**Kick-off memo: palletizing robot**

An operator of food and drink warehouses wants robots that lift whole layers of cartons onto pallets. It runs the machines itself, and its own fitters repair them with hand tools and the hall crane. We will build a four-axis palletizing robot on its own pedestal, complete with controller and vacuum layer gripper, at 1,000 a year.

Needs:
- Carry 160 kg at the flange, gripper included, at a reach of 3,143 mm from the vertical axis.
- Handle layers of 1,200 × 800 mm and up to 70 kg, always level.
- Serve pallets whose centres stand 2.3 m from that axis, in any direction round a full circle, with layer tops from 0.2 to 2.0 m above the floor.
- Turn a layer a quarter turn either way.
- Move 400 layers an hour, 4,000 hours a year.
- Stand on 1.2 × 1.2 m of floor, controller included. The suction hose may hang outside.
- Weigh no more than 2,500 kg with the gripper.
- Work in dusty halls at up to 40 °C, sealed to IP54.
- Hold its position when power fails, and meet ISO 10218-1.

Given interfaces:
- Three-phase 400 V, 11 kW.
- Dry air at 6 bar.
- The hall's blower, which draws 200 m³/h at 0.3 bar below atmosphere through a hose 70 mm across.
- Tool flange with ten M10 and two dowels on a 125 mm pitch circle, round a 63 mm pilot, so that the operator's other grippers fit.
- The cell's gate, stop and reset signals, and Ethernet.

We have machining, welding, sheet-metal and assembly shops, with plastics, printing and electronics in house. Foundries, forges, extruders, heat treaters, platers and the usual suppliers of drives, bearings and controls are within reach.

## Design

**What a layer asks of the arm**

1. **Cycle.** 400 layers an hour leave 9 s each. I plan the moves at 7.0 s, which leaves 2 s for vacuum. The loaded swing is 85° in 1.4 s, or 4 × 1.48 / 1.4² = 3.0 rad/s².

2. **Jointed arm.** A gantry that covers a full circle of 3,143 radius spans 6.3 m, against 1.2 m of floor. So I choose an arm with links of 1,220 and 1,300 mm. The shoulder stands 390 in front of the vertical axis and 1,580 up, and the flange 255 beyond the wrist. With the elbow open to 165°, shoulder and wrist are 2,498 apart, and 390 + 2,498 + 255 = 3,143.

**Keeping the layer level**

3. **Linkage.** A driven wrist pitch would add a motor and reducer of some 29 kg at the tip. That puts 29 × 9.81 × 2.43 = 690 N m more on the shoulder. Two parallelograms do it without a drive: a rear link from turret to rocker, and a rod from rocker to wrist. The payload's offset gives them 160 × 9.81 × 0.255 = 400 N m. Their four link pivots and the balancer's two share one set of two 32008 taper rollers, seal and locknut. A common grease nipple stands 12 mm out of its cap, and the forearm passes the rod's upper cap at about 11. So the link pivots have flush nipples, 3 mm high, which take a gun with a pointed mouthpiece.

4. **Elbow drive at the elbow.** A drive at the shoulder would need another crank, a long link and more pivots to maintain. The price is 88 kg at the elbow, up to 88 × 9.81 × 1.22 = 1,050 N m on J2.

**Carrying the arm's own weight**

5. **Spring balancer.** With the lower arm 68° forward and the forearm level, J2 has to hold an estimated 9,200 N m. Through 183:1 that is 50 N m, and the motor stands 40. Three nested springs pull a crank pin 115 mm from the shoulder. There they give 27.5 kN × 0.111 m, about 3,050 N m, and leave 6,150. A gas cylinder would be smaller, but it has to be recharged. The springs are wound right, left and right, and each is centred on its own step. They load both covers with 17 to 36 kN, and a hand key could free these. So a soft steel ball is driven into the socket of each cover screw. The screws stay M6 of class 12.9, which bear 19 kN each against 36 / 12 = 3.

**Four drives**

6. **Cycloidal reducers with built-in main bearings.** J1 and J4 are hollow, for cables, and have a spur stage beside the bore. J2 and J3 are coaxial.

| Axis | Needed | Reducer | Motor through gearing | Motor speed, of 4,000 rpm |
|---|---|---|---|---|
| J1, 130°/s | about 3,030 kg m² × 3.0 = 9,100 N m peak | 12,250 peak | 115 × 162 = 18,600 peak | 3,510 |
| J2, 130°/s | 6,150 N m held | 6,200 rated | 40 × 183 = 7,320 | 3,970 |
| J3, 135°/s | about 3,000 N m held | 4,900 rated | 40 × 159 = 6,360 | 3,580 |
| J4, 300°/s | 28 kg m² × 3.0 = 84 N m | 490 rated | 12 × 65 = 780 | 3,250 |

The inertias and the J3 moment are estimates. Every motor has a spring-applied brake.

7. **A stop that allows a full circle.** A fixed stop loses its own width and the lug's. A slider that the turret's lug pushes 100 mm gives that angle back. In an overrun its pin tears a 3 mm web with 2.5 × 490 × 20 × 3 = 73 kN. Over 110 mm that takes 8 kJ, against 7.8 kJ of the loaded arm at full reach and speed. That is about 3% in hand on an estimated inertia, so a tear test has to prove it, or the web must be thicker. J2 and J3 land on rubber buffers.

**Structure**

8. **Iron near the floor, aluminium far out.** Base, turret, lower arm and rear link are ductile iron. Forearm, rocker and wrist housing are A356, because their weight loads J2 at the elbow or beyond it. At 1,000 a year patterns and cores suit these hollow shapes. They ask for 1.5° of draft, 3 mm of stock on machined faces, and core holes.

9. **Pedestal.** Tube with 10 mm walls is welded between a floor plate and a top plate. The base's seat is milled after welding, so distortion doesn't tilt J1.

**Heat in a sealed cabinet**

10. **Two air spaces.** The controller stands inside the pedestal, in a welded case without vents. Heat sink and braking resistor reach through its back wall into a duct. Two fans move 280 m³/h there, so 1.3 kW warms the air by 14 K. The 150 W left inside leave through the walls with about 15 K.

**Holding cartons with gaps between them**

11. **One box, 160 cells.** Each 42 mm foam cell draws through a 1.5 mm nozzle, so an open cell leaks only about 0.8 m³/h. All of them open take 128 of the blower's 200. With every cell covered, 160 × 1,385 mm² × 0.03 N/mm² = 6.6 kN, against 690 N of cartons. The grip with gaps and the swing's side force still has to be tried on real cartons.

**Cables and hose**

12. **Twist on the axes.** The harness rises through J1 with 1,130 mm between clamps, so half a turn is 160° a metre. It parts under the elbow's lid at five plug pairs and two hose unions, so either half can be changed alone. The suction hose runs outside, with a free loop at each joint.

**Making**
- Sand casting, then milling: the seven large castings and the eyes.
- Turning, with ground seats: pins, sleeve and cable tubes.
- Gears: 42CrMo4 that is already tempered, hobbed last, so no quench distorts the teeth.
- Laser cutting and bending: case, duct, lids and brackets.
- Extrusion: gripper walls. Injection moulding: battery box. Die cutting: foam pad.
- Bought: motors, reducers, bearings, seals, amplifier, processor, valves, clamps and screws.

**Assembly and service**
1. Weld and mill the pedestal; slide in the controller.
2. Build turret, J1 reducer and base on the bench; bolt them down with eight M20.
3. Fit the J2 reducer, lower arm and the J1 and J2 motors, then forearm with rocker.
4. Slide the wrist onto its pin; pin on rear link and rod.
5. Close the balancer in a press, drive the balls into its cover screws, and set its eyes to their pins with two jack screws. The same screws release it for repair.
6. Thread in and plug the harnesses, then fit the gripper and close the lids.

Motors come off from outside with four bolts each. J3's, 222 mm across its corners, passes the 225 mm clamp ring. J2's and J3's take with them the brakes that hold the arm, so each of these joints is first pinned through its two castings, with the lower arm upright and the forearm square to it. There the full payload turns either joint with about 3,000 N m. That puts 3,000 / 0.232 = 12.9 kN on J2's pin and 3,000 / 0.198 = 15.2 kN on J3's. J2's has the wider gap to cross, 44 mm, and bends with 12.9 × 44 / 2 = 284 N m. A 16 mm pin would bear 706 MPa, too near the 750 at which 42CrMo4 yields; the 20 mm pin bears 361. Two such pins, 220 mm long, come in the box, and also set the zero of both joints.

**Check against the brief**

One missing device still holds up the release, besides the sums left open below: a safe way to move the arm without its drives, to free a person or to bring it to its locking holes when J2's or J3's motor is dead. The forearm's feeding belongs to the foundry's mould, and holds up only the first casting.
- 160 kg at 3,143 mm: reach met. J2's reducer has under 1% in hand on an estimated moment; to be tested, once the moment is worked out from weighed pieces. Above 6,200 N m it needs a larger reducer.
- Layer tops at 2.3 m: met. 0.2 m needs the lower arm 77° forward and the elbow at 98°; 2.0 m needs 19° and 95°.
- Level layers of 1,200 × 800 mm: met. The foam pad has that size, and the linkage keeps it level.
- 70 kg layers: the gripper is estimated at 65 kg, so 135 of 160 kg; to be weighed. It takes two fifths of the payload.
- Full circle: met. Quarter turn: met, but the hose leaves no more, though the bare flange turns 540°.
- 400 layers an hour: to be tested.
- 4,000 hours a year: to be tested. Each layer takes two partial spring strokes, 3.2 million a year, and the springs are estimated at two million full ones. Their life in partial strokes has to be worked out, and the operator asked how many years it needs; springs under less stress are the remedy.
- Floor: met, 1,070 mm square.
- Mass: planned at 2,000 kg, estimated from the pieces at 2,210. Both meet 2,500; to be weighed.
- IP54, and 40 °C with about 55 °C in the cabinet: to be tested.
- Holding without power, and ISO 10218-1: brakes and a two-channel stop circuit are provided; to be tested and assessed. J2's brake must hold 6,150 / 183 = 34 N m, which its supplier has to state. If the blower stops too, the cartons fall, so the cell's fence has to keep people clear of them. The standard also asks that the arm can be moved without drive power in an emergency. That is missed, as nothing opens the brakes then.
- Supplies, signals and flange: met, except that 11 kW isn't shown. The loaded swing alone peaks at 9,100 × 2.1 = 19 kW, so the draw over a cycle has to be worked out, and J1's acceleration cut if the supply can't bear it.
- Repair by the operator: met for J1's and J4's motors, harnesses, greasing all but the wrist's pivot, and changing the whole balancer, but opening it needs a press. The wrist's pivot has no nipple, so regreasing it means taking off its cap. J2's and J3's motors: met while they can still drive the arm to its locking holes, missed for a dead one. The crane would have to carry the arm there with the brake open, while the balancer pulls as well. How the brake is opened and the arm held meanwhile has to be worked out, and the model has no means for it.
- 1,000 a year: the processes suit it; not costed.

Other weak spots: the balancer pulls well outside J2's main bearings, which the supplier must confirm. A void of about 9 cm³ is expected in the forearm's wall, 890 mm from the elbow, so the first castings are to be X-rayed. That wall carries the load, so the foundry has to set a feeder or a chill there first.

design.py (build123d, millimetres) builds the pieces and their assembly, and ends with product, the parts list, where each made piece names the folder of its shop programs. Its other words: bodies: what moves as one, the first standing still; joins: how the copies of a body hold; joints: a tree, each at 0 in the pose drawn; stops: copies that meet at the end of a range; loops: pins that close a linkage; couples: gears, screws, belts and cables; followers: pushed along until they touch; springs: their two ends; cables: drawn only; order: each copy with the way it comes from, and how far; show: about six seconds of the product at work; stands: false if it is held, hung or bolted down; mounted: what a wall, door or bench holds; pushed: stays until it is moved on; yearly: how many are made in a year; spec: the ratings, loads, sizes and flows of such a product; drives: what moves each axis; tools: tool points with their payload; harnesses: wires and cables with their ends, holds and runs, cut to length. Part 1 of 6:

FILE: design.py
"""Four-axis palletizing robot, 160 kg at 3143 mm, on its pedestal, with controller and vacuum layer gripper."""

import math
from bisect import bisect
from collections import namedtuple
from functools import cache
from itertools import accumulate

from build123d import *


# Links are drawn as seen from the side: origin on their first axis, z toward the viewer, z = 0 through J1 and J4.

# ---------------------------------------------------------------- kinds of size

Turned = namedtuple("Turned", "outside inside start edge", defaults=((), 0, 1))  # steps of (diameter, length) from z = start; chamfer
Seat = namedtuple("Seat", "name plane d depth cored lead spots fit", defaults=(0, 0, ((0, 0),), False))  # a milled round seat under a plane
Holes = namedtuple("Holes", "name plane spots d depth thread reamed", defaults=(0, False))  # thread: its length, and d its size
Slot = namedtuple("Slot", "name plane spots length width depth")  # milled along x
Strip = namedtuple("Strip", "path width t")  # sheet bent along a path of corners in XZ; the metal lies left of the path
Reducer = namedtuple("Reducer", "d spigot carrier width flange bore sun pcd bolts bolt out_bolt out_rings")
Motor = namedtuple("Motor", "square corner flange pilot pcd bolt length cap cap_length shaft shaft_length key socket")
Gears = namedtuple("Gears", "module pinion wheel width hub pilot pcd bolt")
Bearing = namedtuple("Bearing", "bore d width")
Spring = namedtuple("Spring", "wire outside coils free hand seat")  # active coils; seat: the height of the step that each end stands on


def polar(radius, angle, centre=(0, 0)):
    return centre[0] + radius * math.cos(math.radians(angle)), centre[1] + radius * math.sin(math.radians(angle))


def bolt_circle(pcd, count, start=None):
    return [polar(pcd / 2, (180 / count if start is None else start) + 360 * k / count) for k in range(count)]


def grid(xs, ys):
    return [(x, y) for x in xs for y in ys]


def both(half):
    return -half, half


def up(z, at=(0, 0), turn=0):
    return Plane((*at, z), x_dir=(*polar(1, turn), 0), z_dir=(0, 0, 1))


def down(z, at=(0, 0), turn=0):
    return Plane((*at, z), x_dir=(*polar(1, turn), 0), z_dir=(0, 0, -1))


def level(height, at, way=1):
    """A level plane of a link, above the place `at` of its plan."""
    return Plane((at[0], height, -at[1]), x_dir=(1, 0, 0), z_dir=(0, way, 0))


def facing(name, plane, d, cored=0, spots=((0, 0),), stock=None):
    """The casting's stock taken off a round pad."""
    return Seat(name, plane.offset(stock or STOCK), d, stock or STOCK, cored, 0, spots)


def bored(name, plane, d, depth, cored=0, lead=0, spots=((0, 0),)):
    """A seat to H7."""
    return Seat(name, plane, d, depth, cored, lead, spots, True)


def tapped(name, plane, spots, size, thread):
    return Holes(name, plane, spots, size, thread + 3 * PITCH[size], thread)


def pin_holes(plane, spots, depth):
    """Reamed for a dowel and for a diamond pin's head."""
    return [Holes(name, plane, [spot], d, depth, 0, True) for name, spot, d in zip(("dowel", "diamond pin"), spots, (DOWEL, PIN_HEAD))]


def clearance(name, plane, spots, size, t):
    return Holes(name, plane, spots, CLEAR[size], t + 1)


def radial(radius, angle, z):
    """A plane that faces away from the z axis."""
    return Plane((*polar(radius, angle), z), x_dir=(*polar(1, angle + 90), 0), z_dir=(*polar(1, angle), 0))


def mastering(plane, depth, d=8):
    """One of an axis's two holes, which take a gauge pin together when it stands at zero; J2's and J3's take a pin that also locks them."""
    return Holes("mastering hole", plane, [(0, 0)], d, depth, 0, True)


def buffer_seat(radius, angle, centre=(0, 0), z=0):
    """A face that looks anticlockwise round an axis; its x runs along the axis, its y outward."""
    return Plane((*polar(radius, angle, centre), z), x_dir=(0, 0, 1), z_dir=(*polar(1, angle + 90), 0))


def tooling(plane, spots, depth):
    """Holes by which a casting is screwed to the mill's fixture."""
    return Holes("tooling holes", plane, spots, 8, depth)


def angle_bracket(foot, height, width, t=None):
    return Strip(((-BRACKET_HEEL, 0), (foot, 0), (foot, height)), width, t or BRACKET_T)


def clamp_height(bore):
    return max(bore / 2 + 7, 14)


def clamp_spots(bore):
    return grid([0], both(bore / 2 + 8))


def output_spots(reducer, turn=0):
    """The carrier's bolts stand in three groups between its crankshafts."""
    return [polar(r, turn + group + a) for group in (60, 180, 300) for r, angles in reducer.out_rings for a in angles]


def dowel_spot(reducer, turn=0):
    return [polar(reducer.carrier / 2 - 11, turn + 135)]


# ---------------------------------------------------------------- shop sizes

PITCH = {3: 0.5, 4: 0.7, 5: 0.8, 6: 1, 8: 1.25, 10: 1.5, 12: 1.75, 16: 2, 20: 2.5, 24: 2}  # M24 is fine
TAP_DRILL = {3: 2.5, 4: 3.3, 5: 4.2, 6: 5, 8: 6.8, 10: 8.5, 12: 10.2, 16: 14, 20: 17.5, 24: 22}
CLEAR = {3: 3.4, 4: 4.5, 5: 5.5, 6: 6.6, 8: 9, 10: 11, 12: 13.5, 16: 17.5, 20: 22}
HEAD = {3: 5.5, 4: 7, 5: 8.5, 6: 10, 8: 13, 10: 16, 12: 18, 16: 24, 20: 30}  # ISO 4762
KEY = {3: 2.5, 4: 3, 5: 4, 6: 5, 8: 6, 10: 8, 12: 10, 16: 14, 20: 17}
DRAFT, STOCK, BLEND = 1.5, 3, 8  # sand castings
EDGE_BREAK, PLATE_BEVEL = 0.3, 1.5  # cut edges that a hand meets: brushed on what is too large to tumble, milled on plate
SLIP, PILOT_SLIP, PRESS, BEARING_GRIP = 0.04, 0.12, 0.08, 0.02  # off a shaft's diameter, off a reducer's pilot, on a pressed shaft, and in a thin bearing
DOWEL, DOWEL_LENGTH = 10, 24  # ISO 2338; a pilot or one round dowel centres each joint, and a diamond pin clocks it
PIN_HEAD, PIN_SHANK, PIN_SUNK = 8, 13, 0.5  # the diamond pin's small head; the mate covers its shank, so it can't work out
LOCK_PIN, LOCK_DEPTH = 20, 40  # holds J2 or J3 while its motor is off; two pins, 220 long, come in the box and aren't drawn
CORD, GROOVE = 3, (4, 2.4)  # O-rings, and their groove's width and depth
BRACKET_T, BRACKET_HEEL, FOOT_SPOTS = 6, 16, grid([0], both(16))
J1_BUNDLE, ARM_BUNDLE, WRIST_BUNDLE, TOOL_BUNDLE, ARM_SLEEVE = 44, 30, 24, 13, 48  # the harness across, squeezed in its clamps

# ---------------------------------------------------------------- axes and pose

PEDESTAL_HEIGHT = 1100
SHOULDER_OUT, SHOULDER_UP = 390, 480
LOWER_ARM, FOREARM, WRIST_OUT = 1220, 1300, 255
REAR_CRANK, FRONT_CRANK = (490, 296), (-500, 270)  # short sides of the two levelling parallelograms
LEAN, DROOP = 2, 1  # lower arm forward of upright, forearm below level
J1_RANGE, J2_RANGE, ELBOW_OPEN, J4_RANGE = (-180, 180), (-44, 100), (29, 165), (-270, 270)
FOREARM_RISE = 12  # above level, at most
SHOULDER = (-SHOULDER_OUT, PEDESTAL_HEIGHT + SHOULDER_UP)
ELBOW = polar(LOWER_ARM, 90 + LEAN, SHOULDER)
WRIST = polar(FOREARM, 180 + DROOP, ELBOW)

# ---------------------------------------------------------------- drives

J1_REDUCER = Reducer(570, 460, 390, 125, (25, 70), 138, 136, 520, 24, 12, 16, ((170, (-18, -6, 6, 18)), (115, (-9, 9))))
J2_REDUCER = Reducer(395, 330, 280, 150, (70, 115), 60, 54, 364, 16, 16, 16, ((112, (-21, -7, 7, 21)), (70, (-12, 12))))
J3_REDUCER = Reducer(325, 270, 230, 135, (45, 85), 60, 54, 300, 16, 12, 12, ((95, (-24, -12, 0, 12, 24)), (60, (-11, 11))))
J4_REDUCER = Reducer(222, 182, 150, 96, (8, 68), 58, 56, 204, 8, 8, 8, ((44, (-22, 0, 22)),))
BIG_MOTOR = Motor(174, 222, 18, 114.3, 200, 12, 265, 150, 45, 35, 79, (10, 3.3), 40)  # J1 to J3; key DIN 6885, power socket M40
WRIST_MOTOR = Motor(130, 165, 12, 110, 145, 8, 155, 122, 40, 24, 58, (8, 3.3), 23)
SHAFT_COLLAR = 12  # a pinion stops this far from the motor's face
J1_GEARS = Gears(3, 30, 130, 26, 58, 136, 166, 8)
J4_GEARS = Gears(2.5, 34, 68, 18, 44, 58, 78, 5)
J1_STAGE, J2_RATIO, J3_RATIO, J4_STAGE = 37.34, 183, 159, 32.54  # the reducers' own ratios
J1_MOTOR_AT = polar(J1_GEARS.module * (J1_GEARS.pinion + J1_GEARS.wheel) / 2, 90)  # in plan, from J1
J4_MOTOR_ANGLE = 32
J4_MOTOR_AT = polar(J4_GEARS.module * (J4_GEARS.pinion + J4_GEARS.wheel) / 2, J4_MOTOR_ANGLE)  # in plan, from J4
# The meshes run at up to 16.5 m/s, too fast for flanks that have been quenched and not ground. For want of a gear grinder the blanks are hardened and tempered first, to 32 and 35 HRC,
# and the teeth are finish-hobbed last, on the ground bore and face. At peak torque the flanks bear 640 MPa (J1) and 500 (J4) of the 770 that they endure
BACKLASH = 0.07  # off each gear
WHEEL_SCREWS, END_WASHER_T, DISC_LOBES = 8, 4, 39
SUN_FLANGE = 14  # from the carrier's back to the wheel
J1_GEAR_BEARING, J4_GEAR_BEARING = Bearing(130, 165, 18), Bearing(55, 72, 9)  # 6826, 6811
# A centre gear stands in a second bearing, which comes on a shoulder in the reducer's carrier; the upper one floats under its own shoulder
J1_FOOT_BEARING, J4_FOOT_BEARING = Bearing(120, 150, 16), Bearing(50, 65, 7)  # 6824, 6810
FOOT_SUNK, END_PLAY = 2, 0.3
J1_TUBE_SEAL, J4_TUBE_SEAL = Bearing(100, 120, 12), Bearing(42, 55, 7)  # DIN 3760
SEAL_RECESS = 4  # from the centre gear's bearing to the seal
J1_OUTPUT, J1_ROOF, J1_MOTOR_FACE = 65, 107, 145  # above the pedestal; the other two above the case's seat
J4_SEAT, J4_ROOF, J4_MOTOR_FACE = -28, 68, 100  # above the wrist pivot; the other two above the case's seat
J2_OUTPUT, J3_OUTPUT = 75, 245  # z of the carriers' faces
J1_TUBE = Turned(((160, 8), (104, 150), (100, 95)), ((90, 253),), -8)
J4_TUBE = Turned(((72, 3), (44, 100), (42, 61)), ((35, 164),), -3, 0.5)
J1_TUBE_SPOTS = bolt_circle(140, 4)
J1_DRAIN_SPOTS = [(64, 0)]  # between the tube and the carrier's bore
J1_TUBE_HOLES = [clearance("flange screws", down(-8), J1_TUBE_SPOTS, 6, 8), Holes("way to the drain", down(-8), J1_DRAIN_SPOTS, HEAD[8] + 1, 9)]
J4_DRAIN = Holes("grease drain", radial(J4_REDUCER.d / 2, 90, 18), [(0, 0)], 8, 34, 12)

# ---------------------------------------------------------------- end stops

OVERRUN = 0.3  # degrees from the end of a range to its buffers
BUFFER_D, BUFFER_T, BUFFER_PITCH, STOP_RADIUS = 44, 20, 52, 224
BUFFER_SPOTS = grid(both(BUFFER_PITCH / 2), [0])
HUB_LUG = ((160, BUFFER_T + 10, 10), (240, BUFFER_T + 10, 10), (240, 46, 10), (160, 56, 10))  # outward, and on from its buffers' seat
# J1: the turret's lug pushes a slider to either end of its slot, which leaves it a full turn. Beyond each end the slot goes on, closed by a thin web.
# In an overrun the pin tears through that web with a steady 73 kN (2.5 x 490 MPa x 20 x 3): 8 kJ in 110 mm and 17 degrees, against the 7.8 kJ of the
# loaded arm at full reach and speed; the brake takes the motor's own. Dog (155 kN), lug and pin stay elastic, and the slider is then renewed
J1_STOP_RADIUS, J1_STOP_ANGLE, J1_STOP_FACE, J1_STOP_ROOT, J1_STOP_HEIGHT = 356, -45, 39, 20, 76
J1_STOP_BLOCK = ((J1_STOP_RADIUS + J1_STOP_FACE - 10, 86, 10), (334, 136, 10), (292, 136, 10))  # one half, outward and along; the inner cheek is the longer
J1_LUG, J1_LUG_AT, J1_LUG_Z, J1_LUG_ROOT = (54, 46), 365, (-53, 56), (60, 110)  # outward and along
SLIDER_FOOT, SLIDER_DOG, SLIDER_T, SLIDER_PIN = (400, 44), (54, 80), 20, (20, 80)  # foot and dog: long and high
SLIDER_TRAVEL, SLIDER_SLOT, SLIDER_WEB, SLIDER_GROOVE = J1_LUG[1] + SLIDER_DOG[0], SLIDER_PIN[0] + 3, 3, 374
SLIDER_GROOVES = [Slot("groove", side(z, (0, SLIDER_FOOT[1] / 2)), [(0, 0)], SLIDER_GROOVE, SLIDER_SLOT, (SLIDER_T - SLIDER_WEB) / 2) for side, z in ((up, SLIDER_T), (down, 0))]
SLIDER_WINDOW = Slot("slot", SLIDER_GROOVES[0].plane.offset(-SLIDER_GROOVES[0].depth), [(0, 0)], SLIDER_TRAVEL + SLIDER_PIN[0], SLIDER_SLOT, SLIDER_WEB + 1)
# J2: forward the column lands on two buffers; backward a lug on its hub meets two more
J2_BACK_STOP, J2_BACK_Z = 300, 68
J2_LUG_ANGLE = J2_BACK_STOP - 90 - J2_RANGE[0] + OVERRUN
# J3: the forearm's gusset closes on two buffers on the column's head; a lug on its hub opens onto two more
ELBOW_HUB_R, GUSSET_TIP, GUSSET_STOP, J3_OPEN_STOP, J3_STOP_Z = 192, (-268, 62, 30), 140, 200, 146
GUSSET_FACES = math.degrees(math.atan2(GUSSET_TIP[1], GUSSET_TIP[0]) + math.acos((ELBOW_HUB_R - GUSSET_TIP[2]) / math.hypot(*GUSSET_TIP[:2])))
J3_SHUT_STOP, J3_LUG_ANGLE = GUSSET_FACES - ELBOW_OPEN[0] + OVERRUN, J3_OPEN_STOP + ELBOW_OPEN[1] + OVERRUN
# J2 and J3 together: a lug on the forearm meets a buffer on the rocker, 16 degrees before the levelling rod's dead centre
RISE_RADIUS, RISE_STOP, RISE_Z, RISE_LUG, RISE_LAP = 267, 136, 42, 58, 25
RISE_LUG_ANGLE = RISE_STOP + FOREARM_RISE + OVERRUN

# ---------------------------------------------------------------- pivots

PIVOT_BEARING, PIVOT_SEAL = Bearing(40, 68, 19), Bearing(45, 62, 8)  # 32008 X and DIN 3760
PIVOT_NUT = Bearing(40, 58, 11)  # KMK 8, M40 x 1.5; it stands clear of the eye for a hook spanner
PIVOT_FACE = -5  # z of the bosses that carry the four link pins
EYE_GAP, EYE_WIDTH, EYE_D, EYE_SEAT, EYE_SHANK, EYE_NECK = 3, 64, 92, 52, 64, 54
PIVOT_SPACE, PIN_ROOT, PIN_SHOULDER = 7, 55, 2.5  # one spacer is faced to preload the pair; a second keeps the nut off the rollers' cage
PIVOT_COLLAR = EYE_GAP + EYE_WIDTH - EYE_SEAT
PIVOT_STACK = 2 * PIVOT_BEARING.width + PIVOT_SPACE
PIN_END = ((PIVOT_SEAL.bore, PIVOT_COLLAR - PIN_SHOULDER), (40, PIVOT_STACK + PIVOT_SPACE - 4), (37, 4), (40, PIVOT_NUT.width + 2))
LINK_PIN = Turned(((40 + PRESS, PIN_ROOT), (48, PIN_SHOULDER), *PIN_END), (), -PIN_ROOT)
PIVOT_SPACER = Turned(((46, PIVOT_SPACE),), ((40.2, PIVOT_SPACE),), 0, 0.3)
CAP_SPIGOT, CAP_T, CAP_SPOTS = EYE_SEAT - PIVOT_STACK, 5, bolt_circle(78, 4)
CAP_ROOM, CAP_ROOF, NIPPLE_ROOF = 15, 7, 9  # over the nut; the links' caps carry flush nipples, which pass under the forearm, and the balancer's common ones
PIVOT_CAP, BALANCER_CAP = (Turned(((PIVOT_BEARING.d - SLIP, CAP_SPIGOT), (87, CAP_T), (68, CAP_ROOM + roof - CAP_T)), ((61, CAP_SPIGOT + CAP_ROOM),), -CAP_SPIGOT, 0.5) for roof in (CAP_ROOF, NIPPLE_ROOF))
PIVOT_GREASE, CAP_GREASE = (tapped("grease port", up(CAP_ROOM + roof), [(0, 0)], 8, roof + 3) for roof in (CAP_ROOF, NIPPLE_ROOF))
CAP_HOLES = [clearance("cap screws", up(CAP_T), CAP_SPOTS, 4, CAP_T)]
WRIST_BEARING, WRIST_NUT = Bearing(65, 100, 23), Bearing(65, 85, 14)  # two 32013 X back to back, and KMK 13
WRIST_SEAL, TAIL_SEAL = Bearing(72, 100, 10), Bearing(55, 72, 8)  # DIN 3760
WRIST_SPACE, CUP_GRIP = 40, 0.06  # the housing's shoulder between the cups, and their press in it
ROCKER_BEARING, RING_PLAY = Bearing(250, 310, 25), 0.02  # crossed rollers, on g5 and in H7; each ring is clamped by its faces

# ---------------------------------------------------------------- pedestal

PEDESTAL, PLATE_T = 950, 20
POST, RAIL_HEIGHT, TUBE_WALL, TUBE_CORNER = 120, 80, 10, 15  # hot-finished tube, EN 10210; wall and corners
FLOOR_PLATE, TOP_PLATE, TOP_HOLE = 1070, 920, 480
TOP_T, TOP_SEAT, TOP_SEAT_T, TOP_SEAT_CORNER = 30, 720, 28, 70  # the base's seat is milled after welding
FLOOR_OPENING, FLOOR_OPENING_AT = (460, 540), (115, -75)
POST_AT, POST_GAP = (PEDESTAL - POST) / 2, PEDESTAL - 2 * POST
POST_LENGTH = PEDESTAL_HEIGHT - PLATE_T - TOP_SEAT_T - RAIL_HEIGHT
ANCHOR_SPOTS = grid(both(505), both(400)) + grid(both(400), both(505))
PANEL_T, PANEL_SCREWS = 1.5, (-400, 0, 400)  # heights from the posts' middle
SIDE_PANEL = (910, 940)
PANEL_INSET, PANEL_WASHER = 45, Bearing(6.4, 17, 3)  # DIN 7349; they cover the side panels' wide holes, and shim the front panel to the welded posts
FRONT_HALF = POST_GAP / 2 - PANEL_WASHER.width
FRONT_PANEL = Strip(((-FRONT_HALF, 42), (-FRONT_HALF, 0), (FRONT_HALF, 0), (FRONT_HALF, 42)), 930, PANEL_T)
PANEL_SCREW_OUT = 22  # from the front panel's back to its screws

# ---------------------------------------------------------------- base

BASE_FOOT, BASE_FOOT_T, BASE_CORNER = 710, 30, 70
BASE_SPOTS = grid(both(320), both(270)) + grid(both(270), both(320))  # 640 x 540 both ways
BASE_DOWELS = [(-295, -295), (295, 295)]
BASE_RING = ((0, 20, 0), (338, 20, 0), (334, 88, 14), (318, 88, 0), (317, 112, 5), (298, 112, 5), (295, 58, 10), (216, 58, 4), (214, 70, 3), (0, 70, 0))
BASE_HOLLOW = ((0, -STOCK, 0), (305, -STOCK, 0), (298, 38, 14), (215, 38, 0), (205, 32, 0), (0, 32, 0))
BASE_DECK = 35
BASE_SEATS = [
    bored("carrier pilot", up(70), J1_REDUCER.carrier, 70 - J1_OUTPUT, 96, 1),
    bored("tube bore", up(J1_OUTPUT), 104.2, J1_OUTPUT - BASE_DECK + STOCK, 96),
    Seat("bolt seats", up(BASE_FOOT_T), 40, 2, 0, 0, BASE_SPOTS),
    facing("deck", down(BASE_DECK), 384, 96),
    Seat("O-ring recess", down(BASE_DECK), J1_TUBE.outside[1][0] + 2 * GROOVE[0], GROOVE[1], 96),
]
BASE_BOLTS = Holes("pedestal bolts", up(BASE_FOOT_T - 2), BASE_SPOTS, CLEAR[20], BASE_FOOT_T + STOCK)
J1_OUTPUT_BOLTS = Holes("carrier bolts", down(BASE_DECK), output_spots(J1_REDUCER), CLEAR[16], 36)
J1_TUBE_TAPS = tapped("tube screws", down(BASE_DECK), J1_TUBE_SPOTS, 6, 14)
J1_DOWEL = Holes("carrier dowel", up(J1_OUTPUT), dowel_spot(J1_REDUCER), PIN_HEAD, 34, 0, True)
J1_DRAIN = Holes("grease drain", down(BASE_DECK), J1_DRAIN_SPOTS, 8, 32, 14)
J1_STOP = radial(J1_STOP_RADIUS, J1_STOP_ANGLE, BASE_FOOT_T + SLIDER_FOOT[1] / 2)
KEEPER_FACE = J1_STOP.offset(J1_STOP_FACE - STOCK)
KEEPER_SEAT = facing("spot face for pin and keeper", KEEPER_FACE, 38, spots=[(7, 0)])
SLIDER_PIN_HOLE = Holes("stop slider's pin", KEEPER_FACE, [(0, 0)], SLIDER_PIN[0], SLIDER_PIN[1] + 2, 0, True)
SLIDER_PIN_SUNK = 0.5  # a washer beside it laps its end
KEEPER_TAP = tapped("pin's keeper", KEEPER_FACE, [(16, 0)], 6, 12)
J1_MASTER_HEIGHT = 100
BASE_HOLES = [BASE_BOLTS, J1_OUTPUT_BOLTS, J1_TUBE_TAPS, J1_DOWEL, *pin_holes(up(BASE_FOOT_T), BASE_DOWELS, 34), J1_DRAIN, SLIDER_PIN_HOLE, KEEPER_TAP,
              mastering(radial(BASE_RING[3][0], J1_STOP_ANGLE + 180, J1_MASTER_HEIGHT), 13)]

# ---------------------------------------------------------------- balancer

CRANK_RADIUS, ANCHOR_RADIUS, BALANCER_TILT = 115, 705, -7  # both pins, from the shoulder axis
BALANCER_FACE = 315  # z of the anchor's boss
ANCHOR = polar(ANCHOR_RADIUS, BALANCER_TILT)
CAN_D, CAN_BORE, CAN_LENGTH, CAN_END, CAN_SPIGOT = 290, 266, 403, 20, 3
# Soft springs with a high preload and ground ends, coiled hot from peeled bar
SPRING_BAR = "51CrV4, peeled, 1500 MPa"  # EN 10089
SPRINGS = {"outer": Spring(26, 260, 5.75, 512, "right", 0), "middle": Spring(21, 200, 7, 478, "left", 8), "inner": Spring(16, 150, 9, 453, "right", 14)}
# Piston and front cover have the same steps: each centres one spring by its inside, and is the seat of the next
SPRING_BOSS = 34
SPRING_STEPS = [(spring.outside - 2 * spring.wire - 1, top - spring.seat) for spring, top in zip(SPRINGS.values(), (SPRINGS["middle"].seat, SPRINGS["inner"].seat, SPRING_BOSS))]
FRONT_BOSS = CAN_SPIGOT + SPRING_BOSS
CAN_SPOTS = bolt_circle((CAN_D + CAN_BORE) / 2, 12)
CAN = Turned(((CAN_D, CAN_LENGTH),), ((CAN_BORE, CAN_LENGTH),), 0, 0.5)
CAN_TAPS = [tapped("end screws", plane, CAN_SPOTS, 6, 13) for plane in (down(0), up(CAN_LENGTH))]
CAN_BOLTS, CAN_VENT = clearance("end screws", up(CAN_END), CAN_SPOTS, 6, CAN_END), clearance("vent", up(CAN_END), [(0, -42)], 6, CAN_END + FRONT_BOSS)
PISTON_T, PISTON_GAP, PISTON_HUB, ROD_D, ROD_THREAD = 16, 2, 44, 45, 36
BALANCER_SHANK, EYE_THREAD, EYE_STUD = 80, 24, 29  # the front eye screws up to the rod's shoulder
ANCHOR_ROOT, ANCHOR_BOSS, ANCHOR_BACK = (60, 78), 54, 214  # the anchor pin is pressed in and drawn home by a screw
ANCHOR_PIN = Turned(((ANCHOR_ROOT[0] + PRESS, ANCHOR_ROOT[1]), (68, PIN_SHOULDER), *PIN_END), (), -ANCHOR_ROOT[1])
ANCHOR_PIN_TAP = tapped("draw screw", down(ANCHOR_PIN.start), [(0, 0)], 12, 26)
GUIDE_BAND, GUIDE_BAND_AT = Bearing(CAN_BORE - 3.4, CAN_BORE - 0.4, 10), 3
SPRING_LENGTHS = {which: CAN_LENGTH - 2 * CAN_SPIGOT - PISTON_GAP - PISTON_T - 2 * spring.seat for which, spring in SPRINGS.items()}
PISTON_AT = EYE_SHANK + CAN_END + CAN_SPIGOT + PISTON_GAP  # from the anchor
ROD_LENGTH = ANCHOR_RADIUS - CRANK_RADIUS - BALANCER_SHANK - PISTON_AT
CAN_REAR = Turned(((CAN_BORE - 0.6, CAN_SPIGOT), (CAN_D, CAN_END)), (), -CAN_SPIGOT)
CAN_FRONT = Turned((*SPRING_STEPS[::-1], (CAN_BORE - 0.6, CAN_SPIGOT), (CAN_D, CAN_END)), ((55, FRONT_BOSS + CAN_END),), -FRONT_BOSS)
ROD_BUSH = Turned(((64, 3), (55 + PRESS, FRONT_BOSS + 10)), ((ROD_D, FRONT_BOSS + 13),), -FRONT_BOSS - 3, 0.5)
ROD_WIPER = Bearing(ROD_D, 55, 7)
# The nipple feeds the gap between bush and wiper through a slanting hole
BUSH_GREASE = tapped("grease port", up(CAN_END), [(48, 0)], 8, 13)
BUSH_DUCT = Holes("grease duct", Plane((25, 0, 12.4), z_dir=(-math.cos(math.radians(20)), 0, math.sin(math.radians(20)))), [(0, 0)], 3, 23)
CAN_HOIST = tapped("hoist ring", radial(CAN_D / 2, 90, CAN_END / 2), [(0, 0)], 10, 18)
# Two screws jack the piston off the rear cover until the eyes meet their pins; in work they are backed off and locked
JACK_TAPS, JACK_LENGTH = tapped("jack screws", up(CAN_END), grid([0], both(80)), 16, CAN_END + CAN_SPIGOT + 4), 40
PISTON_PEGS = Holes("for the ram that closes the springs", down(0), grid(both(36), [0]), 10, 14)
PISTON_ROD = Turned(((ROD_THREAD, PISTON_HUB - 5), (32, 5), (ROD_D - 0.2, ROD_LENGTH - PISTON_HUB), (21, 4), (EYE_THREAD, EYE_STUD - 4)))  # its play allows for the bush closing in as it is pressed
PISTON = Turned(((CAN_BORE - 1.6, GUIDE_BAND_AT), (GUIDE_BAND.bore, GUIDE_BAND.width), (CAN_BORE - 1.4, GUIDE_BAND_AT), *SPRING_STEPS), ((ROD_THREAD, PISTON_HUB), (ROD_D + 1, PISTON_T + SPRING_BOSS - PISTON_HUB)), 0, 0.5)

# ---------------------------------------------------------------- turret

TABLE_Y = J1_OUTPUT + J1_REDUCER.flange[1] - SHOULDER_UP  # the J1 case's seat
TABLE, UNDER_TABLE = level(TABLE_Y, (SHOULDER_OUT, 0)), level(TABLE_Y, (SHOULDER_OUT, 0), -1)
TABLE_SKIN = ((0, -13, 0), (344, -13, 4), (344, 72, 30), (240, 118, 60), (122, 128, 10), (110, 147, 8), (0, 147, 0))
TABLE_ROOM = ((0, -30, 0), (330, -30, 0), (326, 50, 12), (298, 50, 12), (292, -STOCK, 0), (226, -STOCK, 0), (220, 62, 20), (206, 104, 8), (78, 104, 0), (78, 122, 0), (56, 122, 0), (56, 160, 0), (0, 160, 0))
CHEEK_R, CHEEK_SEAT, CHEEK_BACK = 228, -40, -140
CHEEK = ((0, 0, 218), (-165, -175, 35), (0, -275, 40), (590, -275, 40), (600, 235, 30), (*REAR_CRANK, 62), (280, 232, -80), (215, 212, -60))
CHEEK_Z = (-100, -65, -30)
CHEEK_POCKET = ((300, -165, 30), (560, -165, 35), (560, 175, 35), (470, 175, 35), (340, 200, -90), (290, 80, 30))
CHEEK_WINDOW = ((330, -210, 40), (480, -210, 40), (480, -30, 45), (330, -30, 45))
CRADLE = ((-205, -215, 22), (-160, -262, 22), (60, -320, 25), (170, -300, 20), (150, -248, 20), (0, 0, -218), (-166, -182, 14))
CRADLE_Z = (-90, -65, 200)
CRADLE_ROOM = ((-156, -246, 16), (26, -296, 16), (78, -308, -26), (130, -263, 20), (0, 0, -240), (-138, -224, 16))
TAIL = ((*ANCHOR, 60), (619, -206, -28), (430, -290, 25), (430, -315, 25), (590, -315, 25), (727, -218, 40))
TAIL_Z = (240, 262, BALANCER_FACE - 3)
TAIL_BLEND = 20  # at its root on the table
FORWARD_SEAT = Plane((-197, -178, 105), x_dir=(0, 0, 1), z_dir=(*polar(1, 125), 0))
J1_MOTOR_SEAT = level(TABLE_Y + J1_MOTOR_FACE, (SHOULDER_OUT + J1_MOTOR_AT[0], J1_MOTOR_AT[1]))
TURRET_SEATS = [
    facing("J1 case seat", UNDER_TABLE, 590, 450),
    bored("J1 pilot", UNDER_TABLE, J1_REDUCER.spigot, 34, 444, 1),
    facing("gear room roof", UNDER_TABLE.offset(-J1_ROOF), 200, 156),
    bored("centre gear bearing", UNDER_TABLE.offset(-J1_ROOF), J1_GEAR_BEARING.d, J1_GEAR_BEARING.width, 112, 1),
    bored("tube seal", UNDER_TABLE.offset(-J1_ROOF - J1_GEAR_BEARING.width), J1_TUBE_SEAL.d, SEAL_RECESS + J1_TUBE_SEAL.width, 112),
    Seat("inner ring relief", UNDER_TABLE.offset(-J1_ROOF - J1_GEAR_BEARING.width), 152, 2, 112),
    facing("J1 motor seat", J1_MOTOR_SEAT, 240, 106),
    bored("J1 motor pilot", J1_MOTOR_SEAT, BIG_MOTOR.pilot, 10, 106, 1),
    facing("J2 case seat", up(CHEEK_SEAT), 404, 320),
    bored("J2 pilot", up(CHEEK_SEAT), J2_REDUCER.spigot, 16, 320, 1),
    facing("horn boss", up(PIVOT_FACE, REAR_CRANK), 112),
    bored("link pin bore", up(PIVOT_FACE, REAR_CRANK), 40, PIN_ROOT + 3, 30, 1),
    facing("anchor boss", up(BALANCER_FACE, ANCHOR), 2 * ANCHOR_BOSS + 4),
    bored("anchor pin bore", up(BALANCER_FACE, ANCHOR), ANCHOR_ROOT[0], ANCHOR_ROOT[1] + 3, 48, 1),
    facing("J2 motor seat", down(CHEEK_BACK), 240, 106),
    bored("J2 motor pilot", down(CHEEK_BACK), BIG_MOTOR.pilot, 10, 106, 1),
    Seat("J2 bolt seats", down(CHEEK_BACK - STOCK), 26, 17 + STOCK, 0, 0, bolt_circle(J2_REDUCER.pcd, J2_REDUCER.bolts)),
]
J1_CASE_TAPS = tapped("J1 case bolts", UNDER_TABLE, bolt_circle(J1_REDUCER.pcd, J1_REDUCER.bolts), 12, 24)
J1_MOTOR_TAPS = tapped("J1 motor bolts", J1_MOTOR_SEAT, bolt_circle(BIG_MOTOR.pcd, 4), 12, 21)
J2_CASE_BOLTS = Holes("J2 case bolts", down(CHEEK_BACK + 17), bolt_circle(J2_REDUCER.pcd, J2_REDUCER.bolts), CLEAR[16], 94)
J2_MOTOR_TAPS = tapped("J2 motor bolts", down(CHEEK_BACK), bolt_circle(BIG_MOTOR.pcd, 4), 12, 21)
J1_GREASE = Holes("J1 grease ports", TABLE.offset(134), ((150, -60), (60, -150)), 8, 34, 14)
J2_GREASE = Holes("J2 grease ports", down(CHEEK_BACK - STOCK), ((-135, 0), (135, 0)), 8, 40, 14)
MAST_OUT = 82
MAST_TAPS = tapped("cable mast screws", Plane((SHOULDER_OUT + MAST_OUT, TABLE_Y + 147, 0), x_dir=(-1, 0, 0), z_dir=(0, 1, 0)), FOOT_SPOTS, 6, 12)
TABLE_CLAMP_TAPS = tapped("clamp screws", Plane(TABLE.location * Pos(-200, -160, 128) * Rot(0, 0, 42)), clamp_spots(ARM_BUNDLE), 6, 14)
APRON_PAD = up(206, (70, -278), 90)
APRON_TAPS = tapped("cable apron screws", APRON_PAD, FOOT_SPOTS, 6, 12)
CHEEK_HOSE_TAPS = tapped("hose holder screws", down(-104, (595, -50), -38), FOOT_SPOTS, 6, 15)
J2_BUFFER_TAPS = [tapped("buffer studs", seat, BUFFER_SPOTS, 10, 20) for seat in (FORWARD_SEAT, buffer_seat(STOP_RADIUS, J2_BACK_STOP, z=J2_BACK_Z))]
J2_INLET = Holes("J2 grease inlet", radial(CHEEK_R, 135, -76), [(0, 0)], 8, 68, 14)
ANCHOR_SCREW = clearance("anchor pin's screw", down(ANCHOR_BACK, ANCHOR), [(0, 0)], 12, 22)
HOIST_BOSS = level(TABLE_Y + 124, (SHOULDER_OUT - 60, -236))
TURRET_HOISTS = [tapped("hoist ring", plane, [(0, 0)], 16, 26) for plane in (radial(CHEEK_R, 90, CHEEK_Z[1]), level(REAR_CRANK[1] + CHEEK[5][2], (REAR_CRANK[0], -CHEEK_Z[1])), HOIST_BOSS)]
J2_MASTER = (232, J2_LUG_ANGLE + 10.5)  # radius and angle on the arm
TURRET_MASTERS = [mastering(Plane(TABLE.location * radial(J1_LUG_AT + J1_LUG[0] / 2 - 1, J1_STOP_ANGLE + 180, J1_MASTER_HEIGHT - SHOULDER_UP - TABLE_Y).location), J1_LUG[0] - 2),
                  mastering(up(CHEEK_Z[2], polar(J2_MASTER[0], J2_MASTER[1] + 90)), CHEEK_Z[2] - CHEEK_BACK, LOCK_PIN)]
TABLE_TOOLING = tooling(UNDER_TABLE.offset(-50), [polar(312, a) for a in (25, 120, 230, 325)], 42)
CHEEK_TOOLING = tooling(up(-46), ((350, 90), (560, 150), (560, 20), (560, -130)), 26)
TURRET_HOLES = [J2_CASE_BOLTS, J1_GREASE, J2_GREASE, TABLE_TOOLING, CHEEK_TOOLING, J1_CASE_TAPS, J1_MOTOR_TAPS, J2_MOTOR_TAPS, MAST_TAPS, TABLE_CLAMP_TAPS, APRON_TAPS, CHEEK_HOSE_TAPS,
                *J2_BUFFER_TAPS, J2_INLET, ANCHOR_SCREW, *TURRET_HOISTS, *TURRET_MASTERS]

# ---------------------------------------------------------------- lower arm (x along it, y forward)

ARM_PARTING, ARM_WALL = 105, 12
HUB_R, HUB_Z, HUB_OPENING, HUB_WEB = 190, (12, ARM_PARTING, 205), 150, 115
CRANK_ANGLE = BALANCER_TILT - 90 - LEAN
CRANK = polar(CRANK_RADIUS, CRANK_ANGLE)
CRANK_FACE, CRANK_BOSS, CRANK_SPIGOT, CRANK_FLANGE, CRANK_SHANK, CRANK_FILLET = 208, 61, (62, 20), (116, 22), 68, 3
CRANK_PIN = Turned(((CRANK_SPIGOT[0] - SLIP, CRANK_SPIGOT[1]), CRANK_FLANGE, (CRANK_SHANK, BALANCER_FACE + PIN_SHOULDER - CRANK_FACE - CRANK_FLANGE[1]), *PIN_END), (), -CRANK_SPIGOT[1])
CRANK_SPOTS = bolt_circle(94, 8)
CRANK_BOLTS, CRANK_TAPS = clearance("flange bolts", down(0), CRANK_SPOTS, 12, CRANK_FLANGE[1]), tapped("crank pin bolts", up(CRANK_FACE, CRANK, CRANK_ANGLE), CRANK_SPOTS, 12, 26)
# Rows: along, back, front, far side, near side.
COLUMN = ((70, -168, 168, 20, 197), (190, -122, 122, 18, 198), (290, -101, 101, 16, 202), (430, -90, 90, 15, 210), (600, -88, 88, 17, 218),
          (740, -89, 89, 20, 230), (820, -92, 94, 22, 262), (900, -100, 108, 22, 290), (985, -108, 130, 22, 296))
COLUMN_ROOM = ((140, -122, 122, 31, 185), (215, -102, 102, 30, 186), (290, -89, 89, 28, 190), (430, -78, 78, 27, 198), (600, -76, 76, 29, 206), (760, -77, 77, 32, 220), (880, -85, 90, 34, 236), (970, -94, 110, 34, 238))
COLUMN_FULLNESS = 4.5
ARM_WINDOWS, ARM_WINDOW = (350, 660), (76, 52)  # core holes in the front and back
TUB = ((LOWER_ARM, 0, 231), (836, 62, 30), (836, -62, 30))
TUB_Z, TUB_FLOOR, TUB_WALL = (243, 256, 447), 266, 11
TUB_DISC_R, TUB_DISC_TOP = 150, 275
PIPE_RADIUS, PIPE_SLOT, PIPE_SWING = 194, 50, 72  # the forearm's cable pipe swings in this slot
LID_T = 3
TUB_SCREWS = [polar(212, a, (LOWER_ARM, 0)) for a in (-90, -30, 30, 90)] + grid([1010], both(147)) + grid([850], both(76))
CABLE_Z = 385  # the harness's line along the arm
STAND_AT, STAND_Z = 450, 218
TUB_PLUGS_AT, TUB_CLAMP_AT = 935, 1070  # the harness parts under the lid, before the elbow's loop
ARM_SEATS = [
    bored("J2 carrier pilot", down(J2_OUTPUT - 5), J2_REDUCER.carrier, 5, 0, 1),
    facing("elbow face", down(J3_OUTPUT - 5, (LOWER_ARM, 0)), 304),
    bored("J3 carrier pilot", down(J3_OUTPUT - 5, (LOWER_ARM, 0)), J3_REDUCER.carrier, 5, 0, 1),
    facing("J2 bolt seats", up(HUB_WEB), 26, 0, output_spots(J2_REDUCER, CRANK_ANGLE)),
    facing("crank boss", up(CRANK_FACE, CRANK), 2 * CRANK_BOSS, 50),
    bored("crank pin bore", up(CRANK_FACE, CRANK), CRANK_SPIGOT[0], CRANK_SPIGOT[1] + 3, 50, 1),
    facing("J3 bolt seats", up(TUB_DISC_TOP, (LOWER_ARM, 0)), 22, 0, output_spots(J3_REDUCER)),
]
J2_OUTPUT_BOLTS = Holes("J2 carrier bolts", up(HUB_WEB), output_spots(J2_REDUCER, CRANK_ANGLE), CLEAR[16], 46)
J3_OUTPUT_BOLTS = Holes("J3 carrier bolts", up(TUB_DISC_TOP, (LOWER_ARM, 0)), output_spots(J3_REDUCER), CLEAR[12], 39)
J2_DOWEL = Holes("J2 dowel", down(J2_OUTPUT), dowel_spot(J2_REDUCER, -CRANK_ANGLE), PIN_HEAD, 14, 0, True)
J3_DOWEL = Holes("J3 dowel", down(J3_OUTPUT, (LOWER_ARM, 0)), dowel_spot(J3_REDUCER), PIN_HEAD, 14, 0, True)
TUB_TAPS = tapped("lid screws", up(TUB_Z[2]), TUB_SCREWS, 6, 12)
STAND_TAPS = tapped("cable stand screws", up(STAND_Z, (STAND_AT, 0), 90), FOOT_SPOTS, 6, 12)
TUB_CLAMP_TAPS = tapped("clamp screws", up(CABLE_Z - clamp_height(ARM_BUNDLE), (TUB_CLAMP_AT, 0)), clamp_spots(ARM_BUNDLE), 6, 14)
ARM_TOOLING = [tooling(plane, grid([280], both(30)), 20) for plane in (up(201), down(16))] + [tooling(up(TUB_FLOOR), grid([LOWER_ARM - 110], both(140)), 25)]
SHUT_SEAT = buffer_seat(GUSSET_STOP, J3_SHUT_STOP - 90, polar(ELBOW_HUB_R + BUFFER_T, J3_SHUT_STOP, (LOWER_ARM, 0)), J3_STOP_Z).reverse()
J3_BUFFER_TAPS = [tapped("buffer studs", seat, BUFFER_SPOTS, 10, 20) for seat in (SHUT_SEAT, buffer_seat(STOP_RADIUS, J3_OPEN_STOP, (LOWER_ARM, 0), J3_STOP_Z))]
ARM_HOIST = tapped("hoist rings", up(236, (716, 30)), grid(both(22), [0]), 12, 21)
TUB_END = TUB[1][0] - TUB[1][2]
ENTRY = Plane(Plane((TUB_END, 0, TUB_Z[1]), x_dir=(0, 0, 1), z_dir=(-1, 0, 0)).location * Rot(0, DRAFT, 0) * Pos(CABLE_Z - TUB_Z[1], 0))  # where the harness enters the tub
ENTRY_PLATE, ENTRY_PLATE_AT, ENTRY_PORT = (136, 104), (-14, 0), ARM_SLEEVE + 4
ENTRY_TAPS = tapped("entry plate screws", ENTRY, grid((-68, 40), both(38)), 6, 16)
J3_MASTER = (198, 101)  # radius and angle on the arm, with the elbow square
ARM_MASTERS = [mastering(down(HUB_Z[0] + 2, polar(*J2_MASTER)), LOCK_DEPTH, LOCK_PIN), mastering(up(TUB_FLOOR, polar(*J3_MASTER, (LOWER_ARM, 0))), TUB_FLOOR - TUB_Z[0] + 2, LOCK_PIN)]
ARM_HOLES = [*ARM_TOOLING, J2_OUTPUT_BOLTS, J3_OUTPUT_BOLTS, J2_DOWEL, J3_DOWEL, TUB_TAPS, STAND_TAPS, TUB_CLAMP_TAPS, CRANK_TAPS, *J3_BUFFER_TAPS, ARM_HOIST, ENTRY_TAPS, *ARM_MASTERS]

# ---------------------------------------------------------------- forearm (it reaches along -x)

FOREARM_PARTING, FOREARM_WALL, BEAM_FULLNESS = 170, 10, 6
TIP = (-FOREARM, 0)
BEAM = ((-1190, -52, 92, 130, 232), (-1080, -42, 104, 127, 233), (-840, -4, 155, 113, 233), (-600, 28, 206, 99, 233), (-325, 58, 265, 87, 233),
        (-90, 76, 312, 82, 233), (20, 82, 322, 82, 233), (160, 84, 316, 82, 233))
BEAM_END, COLUMN_END = 70, 24  # rounding of the closed ends
ELBOW_HUB, ELBOW_HUB_Z = ((0, 0, ELBOW_HUB_R), (-255, 120, 40), GUSSET_TIP), (76, FOREARM_PARTING, 214)
GUSSET_ROOM = ((-130, -10, 40), (-120, 110, 20), (-255, 120, 28), (-268, 62, 19))
J3_CASE_SEAT, J3_MOTOR_FACE = J3_OUTPUT - J3_REDUCER.flange[1], 72
NOSE = ((-FOREARM, 0, 104), (-FOREARM + 178, -14, 20), (-FOREARM + 172, 84, 20), (-FOREARM - 58, 74, 24))
NOSE_Z, NOSE_FLOOR = (122, FOREARM_PARTING, 262), 156
NOSE_SCREWS = [(x - FOREARM, y) for x, y in ((-64, 82), (50, 92), (178, 90), (183, -18), (40, -84), (-38, -85), (-91, -20))]
PIPE_AT = polar(PIPE_RADIUS, sum(ELBOW_OPEN) / 2)
PIPE_FACE, PIPE_SEAT, PIPE_BORE, PIPE_BOSS = 235, 44, 40, 28
ELBOW_PIPE = Turned(((PIPE_SEAT + PRESS, 22), (PIPE_SEAT + 2, 45)), ((PIPE_BORE, 67),), -22, 0.5)
PIPE_BUSH, PIPE_BUSH_AT = Bearing(ARM_BUNDLE, PIPE_BORE + 0.5, 33), 12  # slit, and pushed in round the threaded harness
BEAM_WINDOWS, BEAM_WINDOW = (-950, -720, -490), (90, 44)  # core holes underneath
WRIST_PIN_SPOTS = bolt_circle(100, 8)
FOREARM_SEATS = [
    Seat("J3 case seat", up(J3_CASE_SEAT + STOCK), 328, STOCK, 260),
    bored("J3 pilot", up(J3_CASE_SEAT), J3_REDUCER.spigot, 26, 260, 1),
    facing("pipe boss", up(PIPE_FACE, PIPE_AT), 2 * PIPE_BOSS + 4),
    bored("pipe seat", up(PIPE_FACE, PIPE_AT), PIPE_SEAT, 40, 0, 0.5),
    facing("wrist pin seat", up(NOSE_FLOOR, TIP), 126),
    bored("wrist pin bore", up(NOSE_FLOOR, TIP), 74, NOSE_FLOOR - NOSE_Z[0] + 1, 0, 1),
    facing("J3 motor seat", down(J3_MOTOR_FACE), 330, 106),
    bored("J3 motor pilot", down(J3_MOTOR_FACE), BIG_MOTOR.pilot, 10, 106, 1),
    Seat("motor lead hole", down(J3_MOTOR_FACE, PIPE_AT), 40, 70),  # for the J3 motor's cables
]
SLEEVE_SPOTS, SLEEVE_DOWELS = bolt_circle(290, 12), bolt_circle(290, 2, 90)
J3_CASE_TAPS = tapped("J3 case bolts", up(J3_CASE_SEAT), bolt_circle(J3_REDUCER.pcd, J3_REDUCER.bolts), 12, 29)
J3_MOTOR_TAPS = tapped("J3 motor bolts", down(J3_MOTOR_FACE), bolt_circle(BIG_MOTOR.pcd, 4), 12, 21)
SLEEVE_TAPS = tapped("sleeve screws", down(J3_MOTOR_FACE), SLEEVE_SPOTS, 8, 21)
SLEEVE_DOWEL_HOLES = Holes("sleeve dowels", down(J3_MOTOR_FACE), SLEEVE_DOWELS, DOWEL, 14, 0, True)
J3_GREASE = Holes("J3 grease ports", down(J3_MOTOR_FACE), ((101, 0), (0, 101)), 8, 36, 14)
WRIST_PIN_TAPS = tapped("wrist pin screws", up(NOSE_FLOOR, TIP), WRIST_PIN_SPOTS, 8, 21)
NOSE_TAPS = tapped("lid screws", up(NOSE_Z[2]), NOSE_SCREWS, 6, 12)
NOSE_CLAMP_AT, NOSE_CLAMP_Z = (150 - FOREARM, 24), 190
NOSE_CLAMP_TAPS = tapped("clamp screws", up(NOSE_CLAMP_Z, NOSE_CLAMP_AT), clamp_spots(WRIST_BUNDLE), 6, 14)
BEAM_HOSE_TAPS = Holes("hose holder screws", down(104, (-800, 84), -10), FOOT_SPOTS, 6, 22, 12)  # drilled through the wall
SIDE_PAD, SIDE_PAD_AT, SIDE_PAD_Z = (44, 124), (-340, 165), 237
FOREARM_TOOLING = [tooling(side(z, SIDE_PAD_AT), grid([0], both(40)), 18) for side, z in ((up, SIDE_PAD_Z), (down, 87))] + [tooling(up(NOSE_FLOOR + STOCK, TIP), grid([88], (-25, 60)), 40)]
FOREARM_HOIST = tapped("hoist ring", Plane((BEAM[5][0], BEAM[5][2] + 0.5, FOREARM_PARTING), z_dir=(*polar(1, 97), 0)), [(0, 0)], 12, 24)
FOREARM_MASTER = mastering(up(ELBOW_HUB_Z[2], polar(J3_MASTER[0], J3_MASTER[1] + 90)), LOCK_DEPTH, LOCK_PIN)

FOREARM_HOLES = [*FOREARM_TOOLING, J3_GREASE, J3_CASE_TAPS, J3_MOTOR_TAPS, SLEEVE_TAPS, SLEEVE_DOWEL_HOLES, WRIST_PIN_TAPS, NOSE_TAPS, NOSE_CLAMP_TAPS, BEAM_HOSE_TAPS, FOREARM_HOIST, FOREARM_MASTER]

# ---------------------------------------------------------------- rocker, rear link, levelling rod

ROCKER = ((0, 0, 184), (*REAR_CRANK, 50), (110, 258, 60), (-190, 660, -400), (*FRONT_CRANK, 52), (-330, 20, -110))
ROCKER_Z = (-66, -38, -10)
ROCKER_POCKETS = (((205, -4, 16), (440, 236, 16), (415, 298, 16), (-2, 256, 16), (-2, 168, 16)), ((-54, 164, 16), (-54, 234, 16), (-126, 237, 16)), ((-170, 105, 16), (-285, 243, 16), (-432, 250, 18)))
ROCKER_WEB = 16
ROCKER_FACE, RING_GAP = -68, 0.2  # the bearing's back, and how far it stands out for the clamp rings to bear on
ROCKER_SEATS = [
    facing("ring seat", down(ROCKER_FACE + RING_GAP), 360, 280, stock=STOCK + RING_GAP),
    bored("bearing seat", down(ROCKER_FACE + RING_GAP), ROCKER_BEARING.d, ROCKER_BEARING.width - RING_GAP, 280, 1),
    facing("pin bosses", up(PIVOT_FACE), 96, 0, (REAR_CRANK, FRONT_CRANK)),
    bored("pin bores", up(PIVOT_FACE), 40, PIN_ROOT + 7, 0, 1, (REAR_CRANK, FRONT_CRANK)),
]
RING_T, RING_SCREWS = 13, 16
OUTER_RING, INNER_RING = (Turned(((d, RING_T),), ((bore, RING_T),), 0, 0.5) for bore, d in ((296, 352), (225, 266)))  # the J3 motor comes out through the inner one
OUTER_RING_SPOTS, INNER_RING_SPOTS = bolt_circle(332, RING_SCREWS), bolt_circle(238, RING_SCREWS)
OUTER_RING_HOLES, INNER_RING_HOLES = ([clearance("ring screws", up(RING_T), spots, bolt, RING_T)] for spots, bolt in ((OUTER_RING_SPOTS, 6), (INNER_RING_SPOTS, 5)))
ROCKER_TAPS = tapped("ring screws", down(ROCKER_FACE + RING_GAP), OUTER_RING_SPOTS, 6, 16)
ROCKER_HOSE_TAPS = tapped("hose holder screws", down(-69, (-28, 238), 24), FOOT_SPOTS, 6, 12)
ROCKER_TOOLING = tooling(up(ROCKER_Z[1] + ROCKER_WEB / 2), ((-335, 228), (-235, 160), (200, 60), (380, 250)), ROCKER_WEB + 1)
RISE_BUFFER_TAP = tapped("buffer stud", Plane(buffer_seat(RISE_RADIUS, RISE_STOP, z=RISE_Z).location * Rot(0, DRAFT, 0)), [(0, 0)], 10, 20)
ROCKER_HOLES = [ROCKER_TOOLING, ROCKER_TAPS, ROCKER_HOSE_TAPS, RISE_BUFFER_TAP]
SLEEVE_LENGTH, SLEEVE_FLANGE = J3_MOTOR_FACE - ROCKER_FACE, 12
SLEEVE = Turned(((312, SLEEVE_FLANGE), (262, SLEEVE_LENGTH - SLEEVE_FLANGE - ROCKER_BEARING.width), (ROCKER_BEARING.bore - RING_PLAY, ROCKER_BEARING.width - RING_GAP)), ((242, 100), (226, SLEEVE_LENGTH - RING_GAP - 100)))
SLEEVE_WINDOW = Seat("cable window", Plane((0, -131, 62), x_dir=(0, 0, 1), z_dir=(0, -1, 0)), 80, 24)
SLEEVE_RING_TAPS = tapped("ring screws", up(SLEEVE_LENGTH - RING_GAP), INNER_RING_SPOTS, 5, 15)
SLEEVE_HOLES = [Holes("flange screws", up(SLEEVE_FLANGE), SLEEVE_SPOTS, CLEAR[8], SLEEVE_FLANGE + 1), *pin_holes(up(SLEEVE_FLANGE), SLEEVE_DOWELS, SLEEVE_FLANGE + 2), SLEEVE_RING_TAPS]

LINK_BOW, LINK_KNEE, LINK_HALF, LINK_EYE = 143, 122, 66, 48  # x along the link, bowed toward -y
LINK_RIM, LINK_WEB = 15, 16
LINK_ENDS = ((0, 0), (LOWER_ARM, 0))
LINK_SEATS = [
    facing("eye faces", up(EYE_WIDTH), 110, 0, LINK_ENDS),
    bored("bearing seats", up(EYE_WIDTH), PIVOT_BEARING.d, EYE_SEAT, 0, 0.5, LINK_ENDS),
    bored("seal seats", up(EYE_WIDTH - EYE_SEAT), PIVOT_SEAL.d, EYE_WIDTH - EYE_SEAT + 1, 0, 0, LINK_ENDS),
    facing("eye backs", down(0), 110, 0, LINK_ENDS),
]
LINK_TOOLING = tooling(up((EYE_WIDTH + LINK_WEB) / 2, (0, -LINK_BOW)), grid((150, LOWER_ARM - 150), both(25)), LINK_WEB + 1)
LINK_HOSE_TAPS = tapped("hose holder screws", down(1, (800, -LINK_BOW), -35), FOOT_SPOTS, 6, 12)
LINK_HOLES = [LINK_TOOLING, LINK_HOSE_TAPS, *(tapped("cap screws", up(EYE_WIDTH, end), CAP_SPOTS, 4, 10) for end in LINK_ENDS)]
EYE_SEATS = [
    facing("cap seat", up(EYE_WIDTH), 96, 52),
    bored("bearing seat", up(EYE_WIDTH), PIVOT_BEARING.d, EYE_SEAT, 52, 0.5),
    bored("seal seat", up(EYE_WIDTH - EYE_SEAT), PIVOT_SEAL.d, EYE_WIDTH - EYE_SEAT + 1, 52),
    facing("back", down(0), 96, 52),
]
EYE_HOLES = [tapped("cap screws", up(EYE_WIDTH), CAP_SPOTS, 4, 10)]
EYE_END = radial(BALANCER_SHANK, 0, EYE_WIDTH / 2)
EYE_SHOULDER, EYE_ROD_TAP = facing("rod's seat", EYE_END, 90), tapped("piston rod", EYE_END, [(0, 0)], EYE_THREAD, EYE_STUD + 3)
ROD_TUBE, ROD_WALL = 48.3, 5
ROD_STRAP, ROD_STRAP_AT = Bearing(ROD_TUBE - 0.2, ROD_TUBE + 2.4, 12), 525
ROD_VENT = Holes("vent for welding", Plane((0, ROD_TUBE / 2, 60), z_dir=(0, 1, 0)), [(0, 0)], 4, ROD_WALL + 2)
